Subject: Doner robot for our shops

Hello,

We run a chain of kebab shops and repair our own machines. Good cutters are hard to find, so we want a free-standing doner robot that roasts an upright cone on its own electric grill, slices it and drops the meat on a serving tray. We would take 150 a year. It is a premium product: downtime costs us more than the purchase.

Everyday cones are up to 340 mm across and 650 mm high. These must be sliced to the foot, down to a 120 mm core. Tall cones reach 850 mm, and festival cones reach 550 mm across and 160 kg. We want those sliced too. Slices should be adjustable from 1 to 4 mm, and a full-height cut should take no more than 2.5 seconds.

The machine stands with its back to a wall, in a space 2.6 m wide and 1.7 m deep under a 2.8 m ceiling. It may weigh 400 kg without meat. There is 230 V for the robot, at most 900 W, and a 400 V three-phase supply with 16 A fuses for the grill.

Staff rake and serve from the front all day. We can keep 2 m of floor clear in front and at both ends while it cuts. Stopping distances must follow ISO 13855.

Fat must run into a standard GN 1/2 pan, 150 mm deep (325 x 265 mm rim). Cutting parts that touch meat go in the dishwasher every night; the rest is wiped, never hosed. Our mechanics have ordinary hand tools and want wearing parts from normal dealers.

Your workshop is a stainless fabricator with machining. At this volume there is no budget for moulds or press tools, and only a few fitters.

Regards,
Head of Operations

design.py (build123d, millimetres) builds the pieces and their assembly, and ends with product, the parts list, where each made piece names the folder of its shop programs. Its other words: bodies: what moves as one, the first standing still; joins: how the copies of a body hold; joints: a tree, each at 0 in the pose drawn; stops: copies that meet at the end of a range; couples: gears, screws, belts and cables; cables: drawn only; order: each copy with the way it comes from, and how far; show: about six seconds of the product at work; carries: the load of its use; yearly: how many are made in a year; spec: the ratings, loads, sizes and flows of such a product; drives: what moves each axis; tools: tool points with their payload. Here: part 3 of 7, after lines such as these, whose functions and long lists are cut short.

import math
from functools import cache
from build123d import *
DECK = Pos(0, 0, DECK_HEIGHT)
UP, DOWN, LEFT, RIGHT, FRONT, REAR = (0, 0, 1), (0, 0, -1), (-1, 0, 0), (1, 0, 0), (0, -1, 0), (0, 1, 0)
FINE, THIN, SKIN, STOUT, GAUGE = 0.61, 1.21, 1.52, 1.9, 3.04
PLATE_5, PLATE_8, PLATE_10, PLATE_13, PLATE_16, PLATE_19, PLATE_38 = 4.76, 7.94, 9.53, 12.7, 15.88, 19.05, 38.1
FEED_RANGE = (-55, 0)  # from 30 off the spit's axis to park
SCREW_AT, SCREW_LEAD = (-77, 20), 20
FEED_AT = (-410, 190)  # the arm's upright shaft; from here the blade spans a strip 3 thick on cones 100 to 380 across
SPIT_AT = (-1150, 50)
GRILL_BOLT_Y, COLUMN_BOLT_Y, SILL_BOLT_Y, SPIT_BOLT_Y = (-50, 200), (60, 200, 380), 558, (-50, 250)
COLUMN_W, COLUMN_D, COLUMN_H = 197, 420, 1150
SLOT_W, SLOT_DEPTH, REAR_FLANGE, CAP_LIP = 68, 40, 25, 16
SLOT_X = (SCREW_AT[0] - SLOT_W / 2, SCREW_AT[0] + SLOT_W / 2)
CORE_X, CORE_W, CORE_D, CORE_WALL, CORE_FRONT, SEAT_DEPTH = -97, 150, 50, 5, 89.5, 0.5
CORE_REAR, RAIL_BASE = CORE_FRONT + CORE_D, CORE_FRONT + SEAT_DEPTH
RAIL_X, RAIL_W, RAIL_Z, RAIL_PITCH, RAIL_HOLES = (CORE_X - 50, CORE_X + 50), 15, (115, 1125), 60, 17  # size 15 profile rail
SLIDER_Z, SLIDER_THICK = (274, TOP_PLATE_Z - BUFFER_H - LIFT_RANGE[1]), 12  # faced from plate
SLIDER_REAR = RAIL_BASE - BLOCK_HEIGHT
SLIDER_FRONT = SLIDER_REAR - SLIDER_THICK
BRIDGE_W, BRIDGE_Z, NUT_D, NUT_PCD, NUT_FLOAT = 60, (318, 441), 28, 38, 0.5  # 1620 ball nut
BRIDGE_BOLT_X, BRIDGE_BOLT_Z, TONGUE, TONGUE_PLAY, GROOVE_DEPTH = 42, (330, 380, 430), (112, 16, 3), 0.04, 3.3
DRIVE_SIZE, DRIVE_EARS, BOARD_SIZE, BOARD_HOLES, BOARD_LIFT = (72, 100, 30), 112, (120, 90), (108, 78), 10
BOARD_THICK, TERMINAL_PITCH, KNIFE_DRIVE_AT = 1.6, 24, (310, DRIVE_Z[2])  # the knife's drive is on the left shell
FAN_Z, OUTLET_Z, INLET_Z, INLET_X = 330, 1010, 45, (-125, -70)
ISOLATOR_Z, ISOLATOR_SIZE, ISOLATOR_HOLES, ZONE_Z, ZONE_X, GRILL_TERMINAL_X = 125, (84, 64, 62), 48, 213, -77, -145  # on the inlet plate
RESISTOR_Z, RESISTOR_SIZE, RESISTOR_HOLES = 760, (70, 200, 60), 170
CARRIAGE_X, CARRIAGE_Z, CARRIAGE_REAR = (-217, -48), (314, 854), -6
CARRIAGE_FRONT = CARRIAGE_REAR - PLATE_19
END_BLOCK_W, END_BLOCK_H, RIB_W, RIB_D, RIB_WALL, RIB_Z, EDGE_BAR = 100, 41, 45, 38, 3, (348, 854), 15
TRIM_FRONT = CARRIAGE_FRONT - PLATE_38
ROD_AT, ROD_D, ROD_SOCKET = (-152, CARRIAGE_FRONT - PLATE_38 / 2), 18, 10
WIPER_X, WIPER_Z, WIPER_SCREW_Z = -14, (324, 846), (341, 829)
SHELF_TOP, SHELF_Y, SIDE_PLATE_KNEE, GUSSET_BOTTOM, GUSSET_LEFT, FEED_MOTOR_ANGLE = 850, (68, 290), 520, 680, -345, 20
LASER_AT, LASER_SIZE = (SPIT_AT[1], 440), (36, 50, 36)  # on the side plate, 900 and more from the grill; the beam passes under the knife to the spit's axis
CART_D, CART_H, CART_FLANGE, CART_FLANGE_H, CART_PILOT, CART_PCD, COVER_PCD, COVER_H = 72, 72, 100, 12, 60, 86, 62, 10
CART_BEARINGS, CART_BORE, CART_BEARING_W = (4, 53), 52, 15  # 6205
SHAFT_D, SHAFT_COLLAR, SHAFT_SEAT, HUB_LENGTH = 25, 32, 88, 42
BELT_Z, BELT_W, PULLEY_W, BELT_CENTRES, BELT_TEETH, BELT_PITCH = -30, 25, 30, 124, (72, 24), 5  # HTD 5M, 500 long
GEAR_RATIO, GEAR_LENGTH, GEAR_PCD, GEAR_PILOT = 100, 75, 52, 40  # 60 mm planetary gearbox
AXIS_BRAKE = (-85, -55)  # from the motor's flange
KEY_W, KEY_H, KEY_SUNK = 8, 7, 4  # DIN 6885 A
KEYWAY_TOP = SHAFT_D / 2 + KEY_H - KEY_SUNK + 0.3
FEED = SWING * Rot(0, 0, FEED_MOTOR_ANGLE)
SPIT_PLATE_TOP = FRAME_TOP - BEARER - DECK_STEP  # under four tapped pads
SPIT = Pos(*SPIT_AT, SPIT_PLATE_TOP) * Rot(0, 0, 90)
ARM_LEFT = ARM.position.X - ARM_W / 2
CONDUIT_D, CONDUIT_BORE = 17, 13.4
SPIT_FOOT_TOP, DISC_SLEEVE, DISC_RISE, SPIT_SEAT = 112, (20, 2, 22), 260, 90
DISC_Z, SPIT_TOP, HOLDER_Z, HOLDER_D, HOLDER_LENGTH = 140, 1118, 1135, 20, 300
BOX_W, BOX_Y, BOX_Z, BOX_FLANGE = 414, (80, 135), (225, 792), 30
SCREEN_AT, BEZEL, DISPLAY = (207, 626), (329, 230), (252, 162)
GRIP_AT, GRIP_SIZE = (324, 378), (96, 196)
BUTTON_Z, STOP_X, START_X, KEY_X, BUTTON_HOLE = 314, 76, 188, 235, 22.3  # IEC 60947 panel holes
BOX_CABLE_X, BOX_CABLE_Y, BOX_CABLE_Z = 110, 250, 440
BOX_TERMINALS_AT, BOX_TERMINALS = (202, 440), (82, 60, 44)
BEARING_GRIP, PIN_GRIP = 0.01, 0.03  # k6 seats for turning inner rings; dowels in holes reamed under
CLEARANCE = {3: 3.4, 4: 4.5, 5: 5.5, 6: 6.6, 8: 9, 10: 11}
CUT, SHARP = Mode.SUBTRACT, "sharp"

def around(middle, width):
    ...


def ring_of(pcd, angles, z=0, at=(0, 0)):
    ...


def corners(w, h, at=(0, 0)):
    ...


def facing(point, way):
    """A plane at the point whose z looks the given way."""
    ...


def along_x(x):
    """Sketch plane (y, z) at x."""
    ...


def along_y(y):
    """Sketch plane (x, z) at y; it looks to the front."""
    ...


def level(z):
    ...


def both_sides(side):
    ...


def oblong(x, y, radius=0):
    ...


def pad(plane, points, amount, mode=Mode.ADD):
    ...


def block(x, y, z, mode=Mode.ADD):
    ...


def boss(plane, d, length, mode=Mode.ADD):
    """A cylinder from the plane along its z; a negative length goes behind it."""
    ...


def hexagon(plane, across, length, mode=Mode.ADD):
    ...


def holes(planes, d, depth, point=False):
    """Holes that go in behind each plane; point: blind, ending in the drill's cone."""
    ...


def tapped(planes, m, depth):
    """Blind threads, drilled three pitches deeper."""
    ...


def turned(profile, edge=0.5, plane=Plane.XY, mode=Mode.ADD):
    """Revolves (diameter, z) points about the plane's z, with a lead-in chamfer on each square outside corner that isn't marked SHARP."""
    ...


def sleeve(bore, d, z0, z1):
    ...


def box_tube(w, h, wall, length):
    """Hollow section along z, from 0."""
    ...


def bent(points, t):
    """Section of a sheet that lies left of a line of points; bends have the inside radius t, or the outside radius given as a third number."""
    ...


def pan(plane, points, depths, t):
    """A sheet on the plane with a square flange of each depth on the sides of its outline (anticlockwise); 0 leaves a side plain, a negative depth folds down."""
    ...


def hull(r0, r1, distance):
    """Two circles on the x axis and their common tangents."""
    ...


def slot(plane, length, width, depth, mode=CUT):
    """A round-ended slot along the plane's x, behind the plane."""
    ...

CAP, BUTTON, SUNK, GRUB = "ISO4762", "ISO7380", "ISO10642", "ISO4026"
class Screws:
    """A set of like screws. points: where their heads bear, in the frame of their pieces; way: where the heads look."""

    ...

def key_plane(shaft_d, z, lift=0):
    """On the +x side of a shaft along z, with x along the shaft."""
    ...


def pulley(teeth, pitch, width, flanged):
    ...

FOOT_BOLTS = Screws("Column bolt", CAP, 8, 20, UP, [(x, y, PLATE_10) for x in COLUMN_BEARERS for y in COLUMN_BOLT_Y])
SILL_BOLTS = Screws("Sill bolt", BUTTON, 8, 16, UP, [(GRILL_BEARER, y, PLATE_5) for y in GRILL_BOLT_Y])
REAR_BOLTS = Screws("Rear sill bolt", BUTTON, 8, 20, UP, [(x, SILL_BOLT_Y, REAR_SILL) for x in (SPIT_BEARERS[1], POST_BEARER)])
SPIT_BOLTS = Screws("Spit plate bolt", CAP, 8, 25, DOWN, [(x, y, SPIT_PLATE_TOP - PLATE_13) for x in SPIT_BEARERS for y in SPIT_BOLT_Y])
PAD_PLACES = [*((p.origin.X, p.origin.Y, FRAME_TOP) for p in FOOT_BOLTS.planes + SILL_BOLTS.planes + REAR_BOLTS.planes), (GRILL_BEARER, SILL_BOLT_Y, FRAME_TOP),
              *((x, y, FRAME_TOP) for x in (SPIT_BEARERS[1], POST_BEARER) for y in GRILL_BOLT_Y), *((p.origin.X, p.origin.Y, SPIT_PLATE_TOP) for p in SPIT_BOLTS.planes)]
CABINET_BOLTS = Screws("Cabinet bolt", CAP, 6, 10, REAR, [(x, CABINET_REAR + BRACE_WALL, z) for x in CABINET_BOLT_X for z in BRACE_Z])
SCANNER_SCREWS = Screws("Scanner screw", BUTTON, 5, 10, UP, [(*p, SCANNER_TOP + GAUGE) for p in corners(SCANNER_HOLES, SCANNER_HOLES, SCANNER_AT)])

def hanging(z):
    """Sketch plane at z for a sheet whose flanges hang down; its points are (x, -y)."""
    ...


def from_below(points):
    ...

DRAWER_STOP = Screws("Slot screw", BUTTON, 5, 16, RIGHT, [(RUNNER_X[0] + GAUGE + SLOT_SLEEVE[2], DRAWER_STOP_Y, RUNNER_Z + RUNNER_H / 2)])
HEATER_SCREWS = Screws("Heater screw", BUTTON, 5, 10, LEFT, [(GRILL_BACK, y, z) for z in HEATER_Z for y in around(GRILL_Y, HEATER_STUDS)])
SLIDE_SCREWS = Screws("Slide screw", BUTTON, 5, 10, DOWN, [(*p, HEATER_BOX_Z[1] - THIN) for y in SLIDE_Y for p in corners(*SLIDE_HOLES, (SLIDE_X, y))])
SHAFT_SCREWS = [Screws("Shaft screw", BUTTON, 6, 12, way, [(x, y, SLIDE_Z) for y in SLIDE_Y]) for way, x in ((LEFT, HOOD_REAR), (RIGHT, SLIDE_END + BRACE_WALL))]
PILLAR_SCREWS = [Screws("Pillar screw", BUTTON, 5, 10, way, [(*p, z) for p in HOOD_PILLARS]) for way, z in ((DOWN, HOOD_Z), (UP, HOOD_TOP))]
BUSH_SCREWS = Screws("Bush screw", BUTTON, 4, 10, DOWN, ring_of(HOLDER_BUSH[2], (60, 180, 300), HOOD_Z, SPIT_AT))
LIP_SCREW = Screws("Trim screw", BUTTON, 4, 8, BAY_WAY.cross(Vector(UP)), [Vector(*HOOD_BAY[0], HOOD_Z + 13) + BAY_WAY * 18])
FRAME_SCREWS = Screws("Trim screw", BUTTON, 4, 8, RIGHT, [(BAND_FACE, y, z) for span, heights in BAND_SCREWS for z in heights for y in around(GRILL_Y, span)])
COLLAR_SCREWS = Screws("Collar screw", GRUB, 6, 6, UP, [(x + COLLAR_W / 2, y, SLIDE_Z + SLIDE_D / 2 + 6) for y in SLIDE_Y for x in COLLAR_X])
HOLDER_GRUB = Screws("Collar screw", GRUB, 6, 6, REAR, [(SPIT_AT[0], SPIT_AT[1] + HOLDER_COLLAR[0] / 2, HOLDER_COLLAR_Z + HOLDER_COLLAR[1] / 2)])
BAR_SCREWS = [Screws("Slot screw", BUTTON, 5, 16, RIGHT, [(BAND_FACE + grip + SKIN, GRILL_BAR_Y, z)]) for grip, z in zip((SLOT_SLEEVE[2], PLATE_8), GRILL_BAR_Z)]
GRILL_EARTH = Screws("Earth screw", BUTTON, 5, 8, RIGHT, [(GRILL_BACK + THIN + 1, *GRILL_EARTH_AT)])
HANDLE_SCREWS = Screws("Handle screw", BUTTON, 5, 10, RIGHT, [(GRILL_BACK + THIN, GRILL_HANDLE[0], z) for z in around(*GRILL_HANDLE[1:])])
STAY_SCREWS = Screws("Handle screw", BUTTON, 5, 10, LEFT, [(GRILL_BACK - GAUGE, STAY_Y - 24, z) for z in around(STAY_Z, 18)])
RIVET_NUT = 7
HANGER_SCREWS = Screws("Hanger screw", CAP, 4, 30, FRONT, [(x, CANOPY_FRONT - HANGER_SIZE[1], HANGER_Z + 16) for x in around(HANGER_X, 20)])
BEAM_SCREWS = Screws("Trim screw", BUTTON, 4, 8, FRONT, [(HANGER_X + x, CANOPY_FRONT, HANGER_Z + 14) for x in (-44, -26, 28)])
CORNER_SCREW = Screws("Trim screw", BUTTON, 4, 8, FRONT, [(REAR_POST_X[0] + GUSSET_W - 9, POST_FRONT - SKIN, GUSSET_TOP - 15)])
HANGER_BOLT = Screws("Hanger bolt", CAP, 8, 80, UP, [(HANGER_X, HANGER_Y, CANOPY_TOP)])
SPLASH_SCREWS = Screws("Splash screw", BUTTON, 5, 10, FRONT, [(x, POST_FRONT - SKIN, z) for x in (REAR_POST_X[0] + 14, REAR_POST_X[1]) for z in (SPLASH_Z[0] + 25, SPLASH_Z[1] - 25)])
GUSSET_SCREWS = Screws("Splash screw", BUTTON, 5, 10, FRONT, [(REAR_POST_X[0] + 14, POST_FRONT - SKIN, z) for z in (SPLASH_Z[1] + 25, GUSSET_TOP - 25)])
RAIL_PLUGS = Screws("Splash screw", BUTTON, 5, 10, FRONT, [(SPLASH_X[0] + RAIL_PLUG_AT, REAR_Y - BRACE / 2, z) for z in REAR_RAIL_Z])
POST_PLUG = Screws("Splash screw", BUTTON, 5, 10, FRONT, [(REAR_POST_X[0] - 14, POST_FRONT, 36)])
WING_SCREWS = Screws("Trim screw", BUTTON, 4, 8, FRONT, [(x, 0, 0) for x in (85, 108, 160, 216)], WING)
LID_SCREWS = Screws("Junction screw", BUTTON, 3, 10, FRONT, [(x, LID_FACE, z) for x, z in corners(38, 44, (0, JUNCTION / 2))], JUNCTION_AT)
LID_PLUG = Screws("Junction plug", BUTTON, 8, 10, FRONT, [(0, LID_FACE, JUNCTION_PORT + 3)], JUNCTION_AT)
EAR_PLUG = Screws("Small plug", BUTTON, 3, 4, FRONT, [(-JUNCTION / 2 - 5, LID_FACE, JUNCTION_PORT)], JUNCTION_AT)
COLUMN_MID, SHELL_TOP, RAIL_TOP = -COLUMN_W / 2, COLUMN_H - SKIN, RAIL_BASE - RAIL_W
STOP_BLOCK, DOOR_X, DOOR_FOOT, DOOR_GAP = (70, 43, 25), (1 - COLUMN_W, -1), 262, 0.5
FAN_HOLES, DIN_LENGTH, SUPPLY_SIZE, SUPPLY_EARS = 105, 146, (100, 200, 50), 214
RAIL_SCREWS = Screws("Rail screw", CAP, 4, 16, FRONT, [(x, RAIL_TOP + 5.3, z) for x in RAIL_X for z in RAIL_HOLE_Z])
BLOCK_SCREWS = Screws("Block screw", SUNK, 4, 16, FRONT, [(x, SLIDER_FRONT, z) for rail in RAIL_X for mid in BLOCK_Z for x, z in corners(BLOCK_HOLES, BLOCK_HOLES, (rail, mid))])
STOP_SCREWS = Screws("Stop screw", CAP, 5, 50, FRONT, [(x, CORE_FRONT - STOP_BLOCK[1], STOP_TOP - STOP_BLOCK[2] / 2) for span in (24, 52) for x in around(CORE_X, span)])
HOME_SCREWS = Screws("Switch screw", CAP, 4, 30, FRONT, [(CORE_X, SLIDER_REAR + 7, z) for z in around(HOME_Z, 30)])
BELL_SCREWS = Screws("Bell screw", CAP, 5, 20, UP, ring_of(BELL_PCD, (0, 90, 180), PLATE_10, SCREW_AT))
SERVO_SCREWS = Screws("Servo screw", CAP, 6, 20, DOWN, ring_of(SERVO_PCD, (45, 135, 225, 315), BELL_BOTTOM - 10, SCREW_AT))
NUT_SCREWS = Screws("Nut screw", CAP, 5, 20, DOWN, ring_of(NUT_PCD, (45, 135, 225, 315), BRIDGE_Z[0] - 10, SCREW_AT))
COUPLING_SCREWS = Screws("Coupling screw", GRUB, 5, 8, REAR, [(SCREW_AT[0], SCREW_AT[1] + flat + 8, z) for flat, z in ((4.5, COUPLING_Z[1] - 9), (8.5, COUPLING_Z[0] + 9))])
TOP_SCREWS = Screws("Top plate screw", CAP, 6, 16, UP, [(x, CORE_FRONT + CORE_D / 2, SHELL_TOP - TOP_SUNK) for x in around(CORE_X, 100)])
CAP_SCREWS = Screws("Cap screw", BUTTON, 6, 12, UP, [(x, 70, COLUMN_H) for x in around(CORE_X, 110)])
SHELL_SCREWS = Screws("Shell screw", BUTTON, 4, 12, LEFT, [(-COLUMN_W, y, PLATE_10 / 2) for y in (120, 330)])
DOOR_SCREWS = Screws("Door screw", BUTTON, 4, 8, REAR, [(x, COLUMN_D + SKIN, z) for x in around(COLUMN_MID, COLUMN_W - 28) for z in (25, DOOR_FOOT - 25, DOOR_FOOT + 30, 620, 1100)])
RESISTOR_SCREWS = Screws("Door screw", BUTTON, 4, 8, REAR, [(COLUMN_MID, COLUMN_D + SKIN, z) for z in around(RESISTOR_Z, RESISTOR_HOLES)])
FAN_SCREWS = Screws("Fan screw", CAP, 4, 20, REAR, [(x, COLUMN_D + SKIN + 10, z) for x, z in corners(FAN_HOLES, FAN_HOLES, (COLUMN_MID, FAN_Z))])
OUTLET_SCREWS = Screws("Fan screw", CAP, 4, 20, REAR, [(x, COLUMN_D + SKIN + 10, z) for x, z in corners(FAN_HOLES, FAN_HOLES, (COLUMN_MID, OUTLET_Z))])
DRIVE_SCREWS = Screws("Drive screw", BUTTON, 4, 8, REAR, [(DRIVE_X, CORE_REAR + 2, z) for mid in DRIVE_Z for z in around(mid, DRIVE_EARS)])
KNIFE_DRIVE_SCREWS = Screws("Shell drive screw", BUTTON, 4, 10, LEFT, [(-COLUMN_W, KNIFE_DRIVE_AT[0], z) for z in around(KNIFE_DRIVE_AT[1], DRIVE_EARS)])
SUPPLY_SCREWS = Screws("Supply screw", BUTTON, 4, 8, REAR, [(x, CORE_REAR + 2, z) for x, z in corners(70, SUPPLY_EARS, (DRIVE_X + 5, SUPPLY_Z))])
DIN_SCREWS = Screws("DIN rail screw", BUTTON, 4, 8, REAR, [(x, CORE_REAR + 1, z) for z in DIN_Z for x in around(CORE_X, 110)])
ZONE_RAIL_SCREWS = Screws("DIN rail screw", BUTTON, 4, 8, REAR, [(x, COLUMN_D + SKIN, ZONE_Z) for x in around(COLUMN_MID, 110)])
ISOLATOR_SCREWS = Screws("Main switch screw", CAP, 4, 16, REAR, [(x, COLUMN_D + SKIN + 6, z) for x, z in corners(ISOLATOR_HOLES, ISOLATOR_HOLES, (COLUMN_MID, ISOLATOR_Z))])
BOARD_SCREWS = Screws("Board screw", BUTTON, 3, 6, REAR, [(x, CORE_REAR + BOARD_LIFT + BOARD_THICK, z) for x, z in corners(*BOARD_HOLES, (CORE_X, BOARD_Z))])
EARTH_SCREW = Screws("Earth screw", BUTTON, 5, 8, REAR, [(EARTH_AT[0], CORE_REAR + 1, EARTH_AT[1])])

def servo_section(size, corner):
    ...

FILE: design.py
def tongue_seat(y, way):
    """The bridge's two tongues lie in the slider and the carriage plate, and take the arm's moment; x is upright."""
    return Plane((SCREW_AT[0], y, sum(BRIDGE_Z) / 2), x_dir=UP, z_dir=way)


def make_slider():
    with BuildPart() as slider:
        pad(along_y(SLIDER_REAR), oblong(around(CORE_X, RAIL_X[1] - RAIL_X[0] + 44), SLIDER_Z, 4), SLIDER_THICK)
        BLOCK_SCREWS.clear(SLIDER_THICK)
        BRIDGE_BOLTS.tap_through(SLIDER_FRONT - CARRIAGE_FRONT, SLIDER_THICK)
        length, width, _ = TONGUE
        slot(tongue_seat(SLIDER_FRONT, FRONT).shift_origin((SCREW_AT[0], SLIDER_FRONT, BRIDGE_Z[1])), 2 * length + width, width, GROOVE_DEPTH)  # open at the top: the bridge slides in with the screw
    return slider.part


def make_bridge():
    """Reaches through the column's slot, and holds the ball nut."""
    with BuildPart() as bridge:
        block(around(SCREW_AT[0], BRIDGE_W), (CARRIAGE_REAR, SLIDER_FRONT), BRIDGE_Z)
        bore = [facing((*SCREW_AT, BRIDGE_Z[0]), DOWN)]
        holes(bore, 20, BRIDGE_Z[1] - BRIDGE_Z[0])
        holes(bore, NUT_D + NUT_FLOAT, 47)
        NUT_SCREWS.tap(10)
        BRIDGE_BOLTS.clear(SLIDER_FRONT - CARRIAGE_REAR, PLATE_19)
        length, width, height = TONGUE
        for y, way in ((CARRIAGE_REAR, REAR), (SLIDER_FRONT, FRONT)):
            slot(tongue_seat(y, way), length - 2 * TONGUE_PLAY, width - TONGUE_PLAY, height, Mode.ADD)
    return bridge.part


def make_left_shell():
    with BuildPart() as shell:
        pad(Plane.XY, bent([(REAR_FLANGE - COLUMN_W, COLUMN_D), (-COLUMN_W, COLUMN_D), (-COLUMN_W, 0), (SLOT_X[0], 0), (SLOT_X[0], SLOT_DEPTH)], SKIN), SHELL_TOP)
        SHELL_SCREWS.clear(SKIN)
        KNIFE_DRIVE_SCREWS.clear(SKIN)
        DOOR_SCREWS.clinch(SKIN, SKIN)
    return shell.part


def make_right_shell():
    """Comes off to the side, and opens the rails and the ball nut."""
    with BuildPart() as shell:
        pad(Plane.XY, bent([(SLOT_X[1], SLOT_DEPTH - 14), (SLOT_X[1], 0), (0, 0), (0, COLUMN_D), (-REAR_FLANGE, COLUMN_D)], SKIN), COLUMN_H - CAP_LIP)
        DOOR_SCREWS.clinch(SKIN, SKIN)
        for screws in BOX_SCREWS:
            screws.clear(SKIN, SKIN)
        FLANGE_SCREWS.clinch(SKIN, SKIN)
        holes([facing((0, BOX_CABLE_Y, BOX_CABLE_Z), RIGHT)], 20.5, SKIN)
    return shell.part


def make_column_cap():
    """Its lips stand flush on the right shell."""
    x0 = SLOT_X[1]
    plan = [(-COLUMN_W, 0), (x0 - 2, 0), (x0 - 2, 5), (x0, 5), (x0, 0), (0, 0), (0, COLUMN_D), (-COLUMN_W, COLUMN_D)]
    with BuildPart() as cap:
        pan(hanging(COLUMN_H), from_below(plan), [0, CAP_LIP, CAP_LIP, 0, 0, 0, 0, 0], SKIN)
        CAP_SCREWS.clear(SKIN)
        holes([facing((*SCREW_AT, COLUMN_H), UP)], 16, SKIN)
    return cap.part


def make_cap_plug():
    with BuildPart() as plug:
        turned([(0, 0), (14.6, 0), (14.6, -3.4), (15.6, -3.4), (16.8, -SKIN), (16, -SKIN), (16, 0), (24, 0), (24, 3), (18, 6), (0, 7)], 0)
    return plug.part


def make_column_door():
    """Shuts the switchgear in to IP40; the air comes in by one filter and leaves by another."""
    with BuildPart() as door:
        pad(along_y(COLUMN_D + SKIN), oblong(DOOR_X, (DOOR_FOOT, COLUMN_H), 4), SKIN)
        DOOR_SCREWS.clear(SKIN)
        RESISTOR_SCREWS.clear(SKIN)
        FAN_SCREWS.clear(SKIN, 10)
        OUTLET_SCREWS.clinch(10, SKIN)
        holes([facing((COLUMN_MID, COLUMN_D + SKIN, z), REAR) for z in (FAN_Z, OUTLET_Z)], 114, SKIN)
    return door.part


def make_inlet_plate():
    """Holds the two supply cables, the main switch and the grill's relay, and stays when the door is taken off."""
    with BuildPart() as plate:
        pad(along_y(COLUMN_D + SKIN), oblong(DOOR_X, (DOOR_GAP, DOOR_FOOT - DOOR_GAP), 4), SKIN)
        DOOR_SCREWS.clear(SKIN)
        holes([facing((x, COLUMN_D + SKIN, INLET_Z), REAR) for x in INLET_X], 20.5, SKIN)
        holes([facing((COLUMN_MID, COLUMN_D + SKIN, ISOLATOR_Z), REAR)], 12, SKIN)
        ISOLATOR_SCREWS.clear(SKIN, 6)
        ZONE_RAIL_SCREWS.clear(SKIN)
    return plate.part


# ---------------------------------------------------------------- electrics in the column; z points away from what they are screwed to, but towards it for the brake resistor and the fan

def on_core(x, z, lift=0):
    return DECK * Plane((x, CORE_REAR + lift, z), x_dir=LEFT, z_dir=REAR).location


def on_inlet(x, z):
    return DECK * Plane((x, COLUMN_D, z), x_dir=RIGHT, z_dir=FRONT).location


def make_main_switch():
    w, h, depth = ISOLATOR_SIZE
    with BuildPart() as switch:
        pad(Plane.XY, oblong(around(0, w), around(0, h), 3), depth)
        block(around(0, 6), around(0, 6), (-16, 0))
        holes([facing((*p, 0), DOWN) for p in corners(ISOLATOR_HOLES, ISOLATOR_HOLES)], 4, 10)
    return switch.part


def make_main_switch_handle():
    """Takes a padlock in its off position."""
    with BuildPart() as handle:
        pad(Plane.XY, oblong(around(0, 64), around(0, 64), 5), 6)
        boss(Plane.XY, 50, 18)
        pad(level(18), oblong(around(0, 12), around(0, 48), 4), 16)
        holes([facing((6, 14, 26), RIGHT)], 7, 12)
        block(around(0, 6.2), around(0, 6.2), (0, 16), CUT)
        holes([facing((*p, 6), UP) for p in corners(ISOLATOR_HOLES, ISOLATOR_HOLES)], CLEARANCE[4], 6)
    return handle.part


@cache
def make_drive():
    w, h, depth = DRIVE_SIZE
    with BuildPart() as drive:
        block(around(0, w), around(0, h), (0, depth))
        pad(Plane.XY, oblong(around(0, 40), around(0, DRIVE_EARS + 10), 4), 2)
        holes([facing((0, y, 2), UP) for y in around(0, DRIVE_EARS)], CLEARANCE[4], 2)
        for y in (-32, 0, 32):  # keyed sockets: 48 V; motor; encoder, inputs and outputs
            block((-w / 2, 6 - w / 2), around(y, 24), (12, 24), CUT)
        for y in (-32, 0):  # brake resistor; 24 V, safe torque off and CAN
            block((w / 2 - 6, w / 2), around(y, 24), (12, 24), CUT)
    return drive.part


def make_power_supply():
    w, h, depth = SUPPLY_SIZE
    with BuildPart() as supply:
        block(around(0, w), around(0, h), (0, depth))
        pad(Plane.XY, oblong(around(0, w - 14), around(0, SUPPLY_EARS + 10), 4), 2)
        holes([facing((*p, 2), UP) for p in corners(70, SUPPLY_EARS)], CLEARANCE[4], 2)
    return supply.part


def make_brake_resistor():
    w, h, depth = RESISTOR_SIZE
    with BuildPart() as resistor:
        pad(level(-depth), oblong(around(0, w), around(0, h), 3), depth)
        for k in range(12):  # the cage's slots
            block(around(0, w - 20), around((k - 5.5) * 14, 5), (-depth, 4 - depth), CUT)
        holes([facing((0, y, 0), UP) for y in around(0, RESISTOR_HOLES)], 4, 8)
    return resistor.part


def make_din_rail():
    """EN 60715, 35 x 7.5."""
    with BuildPart() as rail:
        pad(along_x(-DIN_LENGTH / 2), both_sides([(13.5, 0), (13.5, 6.5), (17.5, 6.5), (17.5, 7.5)]), DIN_LENGTH)
        block(around(0, DIN_LENGTH), around(0, 25), (1, 8), CUT)
        holes([facing((x, 0, 1), UP) for x in around(0, 110)], CLEARANCE[4], 1)
    return rail.part


@cache
def make_din_unit(width, height, depth):
    with BuildPart() as unit:
        block(around(0, width), around(0, height), (4, depth - 20))
        block(around(0, width), around(0, 45), (4, depth))
        pad(along_x(-width / 2), both_sides([(17.6, 4), (16.9, 6.5), (17.5, 6.5), (17.5, 7.5)]), width, CUT)
    return unit.part


def make_distribution_board():
    with BuildPart() as board:
        pad(Plane.XY, oblong(around(0, BOARD_SIZE[0]), around(0, BOARD_SIZE[1])), BOARD_THICK)
        holes([facing((*p, BOARD_THICK), UP) for p in corners(*BOARD_HOLES)], 3.2, BOARD_THICK)
    return board.part


def make_board_spacer():
    with BuildPart() as spacer:
        hexagon(Plane.XY, 5.5, BOARD_LIFT)
        boss(Plane.XY, 3, -5)
        holes([level(BOARD_LIFT)], 3, 7)
    return spacer.part


def make_fan():
    with BuildPart() as fan:
        pad(level(-25), oblong(around(0, 120), around(0, 120), 6), 25)
        turned(sleeve(44, 114, -21, 0), 0, mode=CUT)
        for angle in range(0, 360, 45):
            pad(level(-25), [(0, 0), *(p[:2] for p in ring_of(114, (angle, angle + 30)))], 4, CUT)
        boss(level(-25), 44, 4)
        holes([facing((*p, 0), UP) for p in corners(FAN_HOLES, FAN_HOLES)], 4, 25)
    return fan.part


def make_fan_filter():
    with BuildPart() as grille:
        pad(Plane.XY, oblong(around(0, 124), around(0, 124), 6), 10)
        for k in range(11):
            block(around(0, 92), around((k - 5) * 9, 5), (0, 10), CUT)
        holes([facing((*p, 10), UP) for p in corners(FAN_HOLES, FAN_HOLES)], CLEARANCE[4], 10)
    return grille.part


# ---------------------------------------------------------------- control box

BOX_FRONT, BOX_REAR = BOX_Y
BACK_PAN = ((0, BOX_W - SKIN - 0.2), (BOX_Z[0] + SKIN, BOX_Z[1] - SKIN))
SCREEN_CUT, GRIP_RIM, GRIP_DEPTH, BACK_LIP = (BEZEL[0] - 30, BEZEL[1] - 30), 15, 36, 24
BOX_SCREW_Y, BOX_SCREW_Z = (BOX_FRONT - 17, BOX_REAR + 17), (BOX_Z[0] + 32, BOX_Z[1] - 26)
BOX_SCREWS = [Screws("Box screw", BUTTON, 5, 12, RIGHT, [(SKIN, y, z) for z in BOX_SCREW_Z]) for y in BOX_SCREW_Y]
FLANGE_SCREWS = Screws("Box flange screw", BUTTON, 4, 8, RIGHT, [(SKIN, BOX_SCREW_Y[0], z) for z in (389, 427)])
BACK_SCREWS = [Screws("Box back screw", BUTTON, 4, 8, way, [(x, BOX_REAR - 14, z) for x in (60, BOX_W - 60)]) for way, z in ((DOWN, BOX_Z[0]), (UP, BOX_Z[1]))]
SCREEN_SCREWS = Screws("Screen screw", BUTTON, 3, 6, REAR, [(x, BOX_FRONT + SKIN, z) for x, z in corners(BEZEL[0] - 15, BEZEL[1] - 50, SCREEN_AT)])
BOX_RAIL_SCREWS = Screws("DIN rail screw", BUTTON, 4, 8, REAR, [(x, BOX_REAR, BOX_TERMINALS_AT[1]) for x in around(BOX_TERMINALS_AT[0], 110)])
GRIP_SCREWS = Screws("Screen screw", BUTTON, 3, 6, REAR, [(GRIP_AT[0], BOX_FRONT + SKIN, z) for z in around(GRIP_AT[1], GRIP_SIZE[1] - GRIP_RIM + 1)])


def on_box(x, z):
    return DECK * Plane((x, BOX_FRONT, z), x_dir=RIGHT, z_dir=FRONT).location


def make_box_stay():
    """On the core's side; the box's screws clamp the column's right shell to it."""
    x = (CORE_X + CORE_W / 2, -SKIN)
    with BuildPart() as stay:
        pad(level(-PLATE_13 / 2), oblong(x, (BOX_SCREW_Y[0] - 10, BOX_SCREW_Y[1] + 10), 2), PLATE_13)
        tapped([facing((x[1], y, 0), RIGHT) for y in BOX_SCREW_Y], 5, 11)
    return stay.part

def make_box_front():
    depth = BOX_REAR - BOX_FRONT
    with BuildPart() as front:
        pan(Plane((0, BOX_FRONT, 0), x_dir=UP, z_dir=REAR), oblong(BOX_Z, (0, BOX_W)), [-BOX_FLANGE, depth, depth, depth], SKIN)
        face = along_y(BOX_FRONT + SKIN)
        pad(face, oblong(around(SCREEN_AT[0], SCREEN_CUT[0]), around(SCREEN_AT[1], SCREEN_CUT[1]), 3), SKIN, CUT)
        pad(face, oblong(*(around(at, size - 2 * GRIP_RIM + 7) for at, size in zip(GRIP_AT, GRIP_SIZE)), 17), SKIN, CUT)
        holes([facing((x, BOX_FRONT, BUTTON_Z), FRONT) for x in (STOP_X, START_X, KEY_X)], BUTTON_HOLE, SKIN)
        for screws in (BOX_SCREWS[0], FLANGE_SCREWS, *BACK_SCREWS, SCREEN_SCREWS, GRIP_SCREWS):
            screws.clear(SKIN)
    return front.part


def make_box_back():
    with BuildPart() as back:
        pan(along_y(BOX_REAR), oblong(*BACK_PAN), [BACK_LIP, BACK_LIP, BACK_LIP, -BOX_FLANGE], SKIN)
        BOX_SCREWS[1].clear(SKIN)
        BOX_RAIL_SCREWS.clear(SKIN)
        for screws in BACK_SCREWS:
            screws.clinch(SKIN, SKIN)
        holes([facing((BOX_CABLE_X, BOX_REAR, BOX_CABLE_Z), REAR)], 20.5, SKIN)
    return back.part


def make_touch_panel():
    with BuildPart() as panel:
        pad(Plane.XY, oblong(around(0, BEZEL[0]), around(0, BEZEL[1]), 10), 8)
        chamfer(panel.edges().group_by(Axis.Z)[-1], 2)
        pad(level(-34), oblong(around(0, SCREEN_CUT[0] - 1), around(0, SCREEN_CUT[1] - 1), 4), 34)
        block(around(0, DISPLAY[0]), around(0, DISPLAY[1]), (6, 8), CUT)
        holes([facing((*p, 0), DOWN) for p in corners(BEZEL[0] - 15, BEZEL[1] - 50)], 3, 6)
    return panel.part


def make_display():
    with BuildPart() as glass:
        block(around(0, DISPLAY[0]), around(0, DISPLAY[1]), (6, 7.8))
    return glass.part


def make_recessed_grip():
    def shape(inset):
        return oblong(*(around(0, size - 2 * inset) for size in GRIP_SIZE), 30 - inset)

    with BuildPart() as grip:
        pad(Plane.XY, shape(0), 7)
        chamfer(grip.edges().group_by(Axis.Z)[-1], 2)
        pad(level(-GRIP_DEPTH), shape(GRIP_RIM - 3), GRIP_DEPTH)
        pad(level(3 - GRIP_DEPTH), shape(GRIP_RIM), GRIP_DEPTH + 4, CUT)
        fillet(grip.faces().filter_by(Plane.XY).sort_by(Axis.Z)[1].edges(), 8)
        holes([facing((0, y, 0), DOWN) for y in around(0, GRIP_SIZE[1] - GRIP_RIM + 1)], 3, 5.5)
    return grip.part


def make_stop_switch():
    with BuildPart() as switch:
        turned([(0, -42), (20, -42), (20, -14), (22, -14), (22, 3), (29, 3), (29, 16), (0, 16)], 0)
    return switch.part


def make_stop_mushroom():
    with BuildPart() as mushroom:
        turned([(0, 16), (34, 16), (40, 19), (40, 28), (37, 31), (24, 33), (0, 34)], 0)
    return mushroom.part


def make_start_button():
    with BuildPart() as button:
        turned([(0, -30), (19, -30), (19, -14), (22, -14), (22, 0), (25, 0), (25, 3), (21, 6), (15, 6), (15, 4), (0, 4)], 0)
    return button.part


def make_key_switch():
    with BuildPart() as switch:
        turned([(0, -38), (19, -38), (19, -14), (22, -14), (22, 0), (31, 0), (31, 6), (26, 11), (18, 11), (18, 14), (0, 14)], 0)
        block((-1.2, 1.2), (-7, 7), (14, 26))
    return switch.part


# ---------------------------------------------------------------- carriage

CARRIAGE_LEFT, CARRIAGE_RIGHT = CARRIAGE_X
RIB_LEFT, SIDE_PLATE_RIGHT, SHELF_BOTTOM = CARRIAGE_LEFT + END_BLOCK_W, CARRIAGE_LEFT + PLATE_16, SHELF_TOP - PLATE_13
END_BLOCK_Z = ((RIB_Z[0], RIB_Z[0] + END_BLOCK_H), (RIB_Z[1] - END_BLOCK_H, RIB_Z[1]))
SIDE_PLATE_MID, GUSSET_Y = CARRIAGE_LEFT + PLATE_16 / 2, (SHELF_Y[0] + PLATE_13 / 2, SHELF_Y[1] - PLATE_13 / 2)
GUSSET_SCREW_X, GUSSET_SCREW_Z = (-250, -325), (715, 800)
ROD_CAP, ROD_CAP_H = (ROD_AT[0] - 34, ROD_AT[0] + 32), 28
BRIDGE_BOLTS = Screws("Bridge bolt", SUNK, 6, 85, FRONT, [(x, CARRIAGE_FRONT, z) for x in around(SCREW_AT[0], BRIDGE_BOLT_X) for z in BRIDGE_BOLT_Z])
SIDE_SCREWS = Screws("Side plate screw", SUNK, 6, 35, FRONT, [(SIDE_PLATE_MID, CARRIAGE_FRONT, z) for z in range(SIDE_PLATE_KNEE - 5, 800, 55)])
EDGE_SCREWS = Screws("Edge bar screw", SUNK, 5, 30, REAR, [(CARRIAGE_LEFT + EDGE_BAR / 2, CARRIAGE_REAR, z) for z in (410, 480)])
END_SCREWS = Screws("End block screw", BUTTON, 6, 50, FRONT, [*((x, TRIM_FRONT, sum(z) / 2) for z in END_BLOCK_Z for x in (-196, -135)), (-172, TRIM_FRONT, sum(END_BLOCK_Z[1]) / 2)])
RIB_SCREWS = Screws("Rib screw", CAP, 5, 110, LEFT, [(CARRIAGE_LEFT, ROD_AT[1], z) for z in (RIB_Z[0] + 9, RIB_Z[1] - 9)])
ROD_CAP_SCREWS = Screws("Rod cap screw", CAP, 4, 12, DOWN, [(x, TRIM_FRONT + 9, RIB_Z[0] - 4) for x in (ROD_AT[0] - 22, ROD_AT[0] + 4)])
ANGLE_SCREWS = Screws("Wiper angle screw", BUTTON, 5, 10, RIGHT, [(CARRIAGE_RIGHT + SKIN, CARRIAGE_FRONT + 7, z) for z in WIPER_SCREW_Z])
WIPER_SCREWS = Screws("Wiper screw", BUTTON, 5, 6, FRONT, [(WIPER_X - 13, CARRIAGE_REAR - SKIN, z) for z in WIPER_SCREW_Z])
SHELF_SCREWS = Screws("Shelf screw", SUNK, 6, 30, RIGHT, [*((SIDE_PLATE_RIGHT, y, SHELF_TOP - PLATE_13 / 2) for y in (105, 180, 255)), *((SIDE_PLATE_RIGHT, y, z) for y in GUSSET_Y for z in GUSSET_SCREW_Z)])
GUSSET_BOLTS = Screws("Gusset screw", CAP, 6, 25, UP, [(x, y, SHELF_TOP) for y in GUSSET_Y for x in GUSSET_SCREW_X])
LASER_SCREWS = Screws("Laser screw", CAP, 4, 45, LEFT, [(CARRIAGE_LEFT - LASER_SIZE[2], y, LASER_AT[1] + 22) for y in around(LASER_AT[0], 24)])
GUARD_EARS, GUARD_DEPTH = [(-20, -76), (95, -58), (170, -8)], 45
GUARD_SCREWS = Screws("Guard screw", CAP, 4, 12, DOWN, [(*p, -PLATE_13 - 4) for p in GUARD_EARS], FEED)
# The arm's cheek meets one buffered post before the blade can reach the spit, and the other before the arm can reach the carriage
STOP_POST, STOP_SLEEVE, STOP_LEVER, FEED_OVERTRAVEL = (24, 38), (23, 30, 20), 90, 0.1
STOP_POSTS = [tuple((Pos(*FEED_AT) * Rot(0, 0, end + side * FEED_OVERTRAVEL) * Pos(face + side * STOP_SLEEVE[1] / 2 - FEED_AT[0], -STOP_LEVER)).position)[:2]
              for end, side, face in zip(FEED_RANGE, (-1, 1), (ARM_LEFT - PLATE_16, ARM_LEFT))]
POST_BOLTS = Screws("Stop post bolt", CAP, 8, 50, UP, [(*p, SHELF_TOP + STOP_POST[1]) for p in STOP_POSTS])
CLIP_AT, CLIP_EAR = (-345, SHELF_Y[1] + 24), 22  # takes the weight of the feed motor's conduit
CLIP_SCREW = Screws("Clip screw", BUTTON, 5, 12, REAR, [(CLIP_AT[0] - CLIP_EAR, SHELF_Y[1] + 3, SHELF_TOP - PLATE_13 / 2)])


def make_carriage_plate():
    with BuildPart() as plate:
        pad(along_y(CARRIAGE_REAR), oblong(CARRIAGE_X, CARRIAGE_Z, 3), PLATE_19)
        for screws in (BRIDGE_BOLTS, SIDE_SCREWS, EDGE_SCREWS):
            screws.clear(PLATE_19)
        slot(tongue_seat(CARRIAGE_REAR, REAR), *TONGUE[:2], GROOVE_DEPTH)
        END_SCREWS.tap(PLATE_38)
        ANGLE_SCREWS.tap(SKIN)
    return plate.part


def end_block(k):
    with BuildPart() as end:
        block((CARRIAGE_LEFT, RIB_LEFT), (TRIM_FRONT, CARRIAGE_FRONT), END_BLOCK_Z[k])
        fillet(end.edges().filter_by(Axis.Y).group_by(Axis.X)[0], 4)
        holes([facing((*ROD_AT, END_BLOCK_Z[k][1 - k]), DOWN if k else UP)], ROD_D, ROD_SOCKET)
        END_SCREWS.clear(PLATE_38)
        RIB_SCREWS.clear(END_BLOCK_W)
        if not k:
            ROD_CAP_SCREWS.tap(4)
    return end.part


def make_lower_end_block():
    return end_block(0)


def make_upper_end_block():
    return end_block(1)


def make_carriage_rod():
    """Stands in blind sockets between the end blocks."""
    with BuildPart() as rod:
        boss(Plane.XY, ROD_D, END_BLOCK_Z[1][0] - END_BLOCK_Z[0][1] + 2 * ROD_SOCKET)
    return rod.part


def make_carriage_rib():
    with BuildPart() as rib:
        box_tube(RIB_W, RIB_D, RIB_WALL, RIB_Z[1] - RIB_Z[0])
        holes([facing((-RIB_W / 2, 0, p.origin.Z - RIB_Z[0]), LEFT) for p in RIB_SCREWS.planes], RIVET_NUT, RIB_WALL)
    return rib.part


def make_edge_bar():
    with BuildPart() as bar:
        block((CARRIAGE_LEFT, CARRIAGE_LEFT + EDGE_BAR), (CARRIAGE_FRONT - 35, CARRIAGE_FRONT), (END_BLOCK_Z[0][1] + 0.3, END_BLOCK_Z[1][0] - 0.3))
        EDGE_SCREWS.tap(PLATE_19)
    return bar.part


def make_rod_cap():
    with BuildPart() as cap:
        pad(level(RIB_Z[0] - ROD_CAP_H), oblong(ROD_CAP, (TRIM_FRONT + 1, CARRIAGE_FRONT - 1), 7), ROD_CAP_H)
        fillet(cap.edges().group_by(Axis.Z)[0], 3)
        pad(level(RIB_Z[0] - ROD_CAP_H + 3), oblong((ROD_CAP[0] + 4, ROD_CAP[1] - 4), (TRIM_FRONT + 17, CARRIAGE_FRONT - 4), 3), ROD_CAP_H, CUT)
        holes(ROD_CAP_SCREWS.below(4 - ROD_CAP_H), 9, ROD_CAP_H - 4)
        ROD_CAP_SCREWS.clear(4)
    return cap.part


def make_wiper_angle():
    with BuildPart() as angle:
        pad(level(WIPER_Z[0]), bent([(CARRIAGE_RIGHT, CARRIAGE_FRONT), (CARRIAGE_RIGHT, CARRIAGE_REAR), (WIPER_X, CARRIAGE_REAR)][::-1], SKIN), WIPER_Z[1] - WIPER_Z[0])
        fillet(angle.edges().filter_by(Axis.Y).group_by(Axis.X)[-1], 8)
        ANGLE_SCREWS.clear(SKIN)
        WIPER_SCREWS.clear(SKIN)
    return angle.part


def make_slot_wiper():
    with BuildPart() as wiper:
        pad(along_y(CARRIAGE_REAR + PLATE_5), oblong((SLOT_X[1] + 1, WIPER_X - 1), (WIPER_Z[0] + 2, WIPER_Z[1] - 2), 7), PLATE_5)
        WIPER_SCREWS.tap_through(SKIN, PLATE_5)
    return wiper.part


def make_side_plate():
    """Carries the feed's shelf, and on its tail the laser sensor."""
    (near, far), foot = around(LASER_AT[0], LASER_SIZE[0] + 4), LASER_AT[1] - 20
    plan = [(CARRIAGE_REAR, SIDE_PLATE_KNEE - 20, 2), (near, SIDE_PLATE_KNEE - 20, 8), (near, foot, 8), (far, foot, 8), (far, SIDE_PLATE_KNEE, 20), (SHELF_Y[1], GUSSET_BOTTOM, 10), (SHELF_Y[1], SHELF_TOP, 2), (CARRIAGE_REAR, SHELF_TOP, 2)]
    with BuildPart() as plate:
        pad(along_x(CARRIAGE_LEFT), plan, PLATE_16)
        pad(along_x(CARRIAGE_LEFT), oblong((120, SHELF_Y[1] - 50), (GUSSET_BOTTOM + 25, SHELF_TOP - 50), 30), PLATE_16, CUT)
        SIDE_SCREWS.tap(PLATE_19)
        SHELF_SCREWS.clear(PLATE_16)
        LASER_SCREWS.tap_through(LASER_SIZE[2], PLATE_16)
    return plate.part


def make_laser_sensor():
    (y, z), (w, h, depth) = LASER_AT, LASER_SIZE
    with BuildPart() as sensor:
        pad(along_x(CARRIAGE_LEFT - depth), oblong(around(y, w), (z - 18, z - 18 + h), 4), depth)
        boss(facing((CARRIAGE_LEFT - depth, y, z), LEFT), 26, 2)
        LASER_SCREWS.clear(depth)
    return sensor.part


def make_shelf_gusset():
    with BuildPart() as gusset:
        pad(along_y(PLATE_13 / 2), [(CARRIAGE_LEFT, GUSSET_BOTTOM), (CARRIAGE_LEFT, SHELF_BOTTOM), (GUSSET_LEFT, SHELF_BOTTOM, 2), (GUSSET_LEFT, SHELF_BOTTOM - 25, 10), (CARRIAGE_LEFT - 25, GUSSET_BOTTOM, 10)], PLATE_13)
        tapped([facing((CARRIAGE_LEFT, 0, z), RIGHT) for z in GUSSET_SCREW_Z], 6, 16)
        tapped([facing((x, 0, SHELF_BOTTOM), UP) for x in GUSSET_SCREW_X], 6, 14)
    return gusset.part


def make_stop_post():
    with BuildPart() as post:
        turned(sleeve(CLEARANCE[8], STOP_POST[0], 0, STOP_POST[1]))
    return post.part


def make_conduit_clip():
    """About the conduit, with its foot toward -y."""
    foot = SHELF_Y[1] - CLIP_AT[1]
    with BuildPart() as clip:
        boss(level(-6), CONDUIT_D + 6, 12)
        block(around(0, 8), (foot, 0), (-6, 6))
        block((-CLIP_EAR - 7, 4), (foot, foot + 3), (-6, 6))
        holes([level(6)], CONDUIT_D, 12)
        holes([facing((-CLIP_EAR, foot + 3, 0), REAR)], CLEARANCE[5], 3)
    return clip.part


# ---------------------------------------------------------------- bearing cartridge and belt drive of feed and spit

DIAGONALS = (45, 135, 225, 315)
PULLEY_TOP, PULLEY_BOTTOM, HUB_TOP = BELT_Z + PULLEY_W / 2, BELT_Z - PULLEY_W / 2, SHAFT_SEAT + HUB_LENGTH
KEYS = ((BELT_Z + 1, 25), (SHAFT_SEAT + HUB_LENGTH / 2 - 1, 32))
END_WASHER, DUCT_W, DUCT_Y, DUCT_FLANGE = (9, 34, 4), 136, (-75, 175), 26
FEED_GEAR = FEED * Pos(BELT_CENTRES, 0, 0) * Rot(180, 0, 0)
SPIT_GEAR = SPIT * Pos(BELT_CENTRES, 0, 2 * BELT_Z)
CART_SCREWS = [Screws("Cartridge screw", CAP, 6, 25, UP, ring_of(CART_PCD, DIAGONALS, CART_FLANGE_H), frame) for frame in (FEED, SPIT)]
COVER_SCREWS = [Screws("Seal cover screw", BUTTON, 4, 20, UP, ring_of(COVER_PCD, (0, 90, 180, 270), CART_H + COVER_H), frame) for frame in (FEED, SPIT)]
PULLEY_BOLTS = [Screws("Shaft end screw", BUTTON, 8, 20, DOWN, [(0, 0, PULLEY_BOTTOM - END_WASHER[2])], frame) for frame in (FEED, SPIT)]
HUB_BOLTS = [Screws("Shaft end screw", BUTTON, 8, 20, UP, [(0, 0, HUB_TOP + END_WASHER[2])], frame) for frame in (FEED, SPIT)]
GEAR_SCREWS = [Screws(name, BUTTON, 5, length, UP, ring_of(GEAR_PCD, DIAGONALS, grip), frame) for name, length, grip, frame in (("Feed gearbox screw", 20, PLATE_13, FEED_GEAR), ("Spit gearbox screw", 12, GAUGE, SPIT_GEAR))]
MOTOR_SCREWS = [Screws("Motor screw", CAP, 4, 12, DOWN, ring_of(46, (45, 225), -GEAR_LENGTH - 5), frame) for frame in (FEED_GEAR, SPIT_GEAR)]
PINION_SCREWS = [Screws("Pinion screw", GRUB, 5, 8, REAR, [(0, 7 + 8, -BELT_Z)], frame) for frame in (FEED_GEAR, SPIT_GEAR)]
INPUT_SCREWS = [Screws("Input screw", GRUB, 4, 10, REAR, [(0, 4 + 10, 14 - GEAR_LENGTH)], frame) for frame in (FEED_GEAR, SPIT_GEAR)]
DUCT_SCREWS = Screws("Duct screw", CAP, 5, 12, DOWN, [(x, SPIT_AT[1] + y, SPIT_PLATE_TOP - PLATE_13 - GAUGE) for x in around(SPIT_AT[0], DUCT_W + 2 * DUCT_FLANGE - 14) for y in (-25, 150)])
DUCT_ENDS = [Pos(SPIT_AT[0], SPIT_AT[1] + y, SPIT_PLATE_TOP - PLATE_13) * Rot(0, 0, turn) for y, turn in zip(DUCT_Y, (180, 0))]
DUCT_END_SCREWS = [Screws("Duct end screw", BUTTON, 4, 10, DOWN, [(x, 15, -SKIN) for x in around(0, 90)], frame) for frame in DUCT_ENDS]


def make_cartridge():
    with BuildPart() as housing:
        low = CART_BEARINGS[0]
        turned([(CART_BORE - 6, -4), (CART_PILOT - 0.05, -4), (CART_PILOT - 0.05, 0), (CART_FLANGE, 0), (CART_FLANGE, CART_FLANGE_H), (CART_D, CART_FLANGE_H), (CART_D, CART_H),
                (CART_BORE, CART_H), (CART_BORE, low), (CART_BORE - 6, low)])
        CART_SCREWS[0].clear(CART_FLANGE_H)
        COVER_SCREWS[0].tap(COVER_H)
    return housing.part


def make_seal_cover():
    low, top = CART_BEARINGS[1] + CART_BEARING_W, CART_H + COVER_H
    with BuildPart() as cover:
        turned([(40, low), (CART_BORE - 0.05, low), (CART_BORE - 0.05, CART_H), (CART_D, CART_H), (CART_D, top), (45, top), (45, top - 7), (40, top - 7)])
        COVER_SCREWS[0].clear(COVER_H)
    return cover.part


def spacer(bore, d, z0, z1):
    with BuildPart() as ring:
        turned(sleeve(bore, d, z0, z1), 0.3)
    return ring.part


def make_outer_spacer():
    return spacer(CART_BORE - 6, CART_BORE - 0.3, CART_BEARINGS[0] + CART_BEARING_W, CART_BEARINGS[1])


def make_inner_spacer():
    return spacer(SHAFT_D + 0.3, SHAFT_COLLAR, CART_BEARINGS[0] + CART_BEARING_W, CART_BEARINGS[1])


def make_pulley_spacer():
    return spacer(SHAFT_D + 0.3, SHAFT_COLLAR, PULLEY_TOP, CART_BEARINGS[0])


def make_axis_shaft():
    low, collar, top, seat = PULLEY_BOTTOM + 1, CART_BEARINGS[1] + CART_BEARING_W, HUB_TOP - 1, SHAFT_D - 0.03
    with BuildPart() as shaft:
        turned([(0, low), (seat, low), (seat, CART_BEARINGS[0] - 2), (SHAFT_D + BEARING_GRIP, CART_BEARINGS[0] - 1), (SHAFT_D + BEARING_GRIP, collar),
                (SHAFT_COLLAR, collar), (SHAFT_COLLAR, SHAFT_SEAT), (seat, SHAFT_SEAT), (seat, top), (0, top)])
        for z, length in KEYS:
            slot(key_plane(SHAFT_D, z), length, KEY_W, KEY_SUNK)
        tapped([facing((0, 0, low), DOWN), level(top)], 8, 17)
    return shaft.part

def keyed_bore(z0, z1):
    holes([level(z1)], SHAFT_D, z1 - z0)
    block((0, KEYWAY_TOP), around(0, KEY_W), (z0, z1), CUT)


def make_axis_pulley():
    with BuildPart() as wheel:
        pulley(BELT_TEETH[0], BELT_PITCH, PULLEY_W, False)
        keyed_bore(-PULLEY_W / 2, PULLEY_W / 2)
        holes([facing(p, UP) for p in ring_of(72, range(0, 360, 60), PULLEY_W / 2)], 22, PULLEY_W)
    return wheel.part


def make_pinion_pulley():
    with BuildPart() as wheel:
        pulley(BELT_TEETH[1], BELT_PITCH, PULLEY_W, True)
        holes([level(PULLEY_W / 2)], 14, PULLEY_W)
        block((0, 9.3), around(0, 5), around(0, PULLEY_W), CUT)
        holes([facing((0, 20, 0), REAR)], 5, 20)
    return wheel.part


def make_gearbox():
    """From its output flange; the shaft points to +z."""
    with BuildPart() as case:
        turned([(17.2, 3), (GEAR_PILOT, 3), (GEAR_PILOT, 0), (60, 0), (60, -GEAR_LENGTH), (30, -GEAR_LENGTH), (30, -50), (46, -50), (46, -16), (17.2, -16)], 0)
        holes([facing(p, UP) for p in ring_of(GEAR_PCD, DIAGONALS)], 5, 12)
        holes([facing(p, DOWN) for p in ring_of(46, (45, 225), -GEAR_LENGTH)], 4, 10)
        holes(INPUT_SCREWS[0].below(-16), 6, 16)
    return case.part


def make_gearbox_output():
    with BuildPart() as carrier:
        turned([(0, 35), (14, 35), (14, 4), (17, 4), (17, -16.1), (45, -16.1), (45, -49.9), (10.5, -49.9), (10.5, -30), (0, -30)], 0)
        block((0, 9), around(0, 5), (8, 33))
    return carrier.part


def make_gearbox_input():
    with BuildPart() as sun:
        turned([(0, -31), (10, -31), (10, -50.1), (14, -50.1), (14, -52), (29.8, -52), (29.8, -70), (8, -70), (8, -52), (0, -52)], 0)
        holes(INPUT_SCREWS[0].below(-1), 4, 15)
    return sun.part


def make_axis_motor():
    """42 mm flange; the shaft points to +z."""
    with BuildPart() as motor:
        pad(level(-5), oblong(around(0, 42), around(0, 42), 4), 5)
        pad(level(-55), servo_section(40, 14), 50)
        boss(Plane.XY, 30, 2.5)
        holes([level(3)], 8.2, 58)
        holes([level(-9)], 21, 38)
        holes([facing(p, UP) for p in ring_of(46, (45, 225))], CLEARANCE[4], 5)
    return motor.part


def make_axis_rotor():
    with BuildPart() as rotor:
        turned([(0, 22), (8, 22), (8, -9.1), (20.4, -9.1), (20.4, -46.9), (8, -46.9), (8, AXIS_BRAKE[0] - 13), (0, AXIS_BRAKE[0] - 13)], 0)
    return rotor.part


def make_axis_brake():
    low, high = AXIS_BRAKE
    with BuildPart() as brake:
        pad(level(low), servo_section(40, 14), high - low)
        holes([level(high)], 8.2, high - low)
    return brake.part


def make_axis_encoder():
    top = AXIS_BRAKE[0]
    with BuildPart() as encoder:
        turned([(8.2, top), (36, top), (36, top - 21), (0, top - 21), (0, top - 15), (8.2, top - 15)], 0)
    return encoder.part


def make_feed_shelf():
    """About the feed axis; x points at the motor."""
    def local(x, y, radius=0):
        p = (FEED.inverse() * Pos(x, y, SHELF_TOP)).position
        return p.X, p.Y, radius

    left = FEED_AT[0] - 72
    with BuildPart() as shelf:
        pad(level(-PLATE_13), [local(CARRIAGE_LEFT, SHELF_Y[0]), local(CARRIAGE_LEFT, SHELF_Y[1]), local(left, SHELF_Y[1], 70), local(left, SHELF_Y[0] + 20, 20), local(GUSSET_LEFT - 10, SHELF_Y[0], 20)], PLATE_13)
        holes([Plane.XY], CART_PILOT, PLATE_13)
        CART_SCREWS[0].tap_through(CART_FLANGE_H, PLATE_13)
        GUARD_SCREWS.tap_through(4, PLATE_13)
        slot(Plane((BELT_CENTRES, 0, 0)), GEAR_PILOT + 3, GEAR_PILOT + 0.4, PLATE_13)
        holes([facing(p, UP) for p in ring_of(GEAR_PCD, DIAGONALS, at=(BELT_CENTRES, 0))], 6.6, PLATE_13)
        holes([facing(local(*p), UP) for p in STOP_POSTS], POST_BOLTS.m, PLATE_13)
        tapped([Plane(FEED.inverse() * p.location) for p in CLIP_SCREW.below(3)], 5, 11)
        holes([Plane(FEED.inverse() * p.location) for p in GUSSET_BOLTS.planes], CLEARANCE[6], PLATE_13)
        tapped([Plane(FEED.inverse() * p.location) for p in SHELF_SCREWS.below(PLATE_16)[:3]], 6, 16)
    return shelf.part


def make_feed_guard():
    top, wall = -PLATE_13, 2.5
    with BuildPart() as guard:
        extrude(level(top - GUARD_DEPTH) * hull(62 + wall, 33 + wall, BELT_CENTRES), GUARD_DEPTH)
        for x, y in GUARD_EARS:
            pad(level(top - 4), [p[:2] for p in (*ring_of(16, [math.degrees(math.atan2(y, x - min(max(x, 0), BELT_CENTRES))) + a for a in (-90, -45, 0, 45, 90)], at=(x, y)), (min(max(x, 0), BELT_CENTRES), 0))], 4)
        extrude(level(top - GUARD_DEPTH + wall) * hull(62, 33, BELT_CENTRES), GUARD_DEPTH, mode=CUT)
        GUARD_SCREWS.clear(4)
    return guard.part


# ---------------------------------------------------------------- spit

SEAT_Z = DISC_Z - PLATE_5
DISC_BOLT = Screws("Disc bolt", CAP, 6, 30, RIGHT, [(SPIT_AT[0] + DISC_SLEEVE[0] / 2, SPIT_AT[1], SEAT_Z - DISC_SLEEVE[2] / 2)])


def make_spit_plate():
    x, y = SPIT_AT
    with BuildPart() as plate:
        pad(level(SPIT_PLATE_TOP - PLATE_13), oblong(around(x, 204), (SPIT_BOLT_Y[0] - 15, SPIT_BOLT_Y[1] + 15), 8), PLATE_13)
        holes([facing((x, y, SPIT_PLATE_TOP), UP)], CART_PILOT, PLATE_13)
        holes([facing(p, UP) for p in ring_of(CART_PCD, DIAGONALS, SPIT_PLATE_TOP, SPIT_AT)], 6, PLATE_13)
        SPIT_BOLTS.clear(PLATE_13)
        DUCT_SCREWS.tap_through(GAUGE, PLATE_13)
        holes([Plane(screws.frame * seat.location) for screws in DUCT_END_SCREWS for seat in screws.below(SKIN)], 4, PLATE_13)
    return plate.part


def make_belt_duct():
    x, y = SPIT_AT
    (left, right), top, floor = around(x, DUCT_W), SPIT_PLATE_TOP - PLATE_13 - GAUGE, SPIT_PLATE_TOP + 2 * BELT_Z
    with BuildPart() as duct:
        pad(along_y(y + DUCT_Y[1]), bent([(left - DUCT_FLANGE - 4, top), (left, top), (left, floor), (right, floor), (right, top), (right + DUCT_FLANGE + 4, top)], GAUGE), DUCT_Y[1] - DUCT_Y[0])
        holes([facing((x, y + BELT_CENTRES, floor + GAUGE), UP)], GEAR_PILOT + 0.3, GAUGE)
        holes([facing(p, UP) for p in ring_of(GEAR_PCD, DIAGONALS, floor + GAUGE, (x, y + BELT_CENTRES))], 6, GAUGE)
        for seat in DUCT_SCREWS.planes:  # the duct slides with its motor to tension the belt
            slot(Plane(seat.origin, x_dir=REAR, z_dir=DOWN), 12, CLEARANCE[5], GAUGE)
    return duct.part
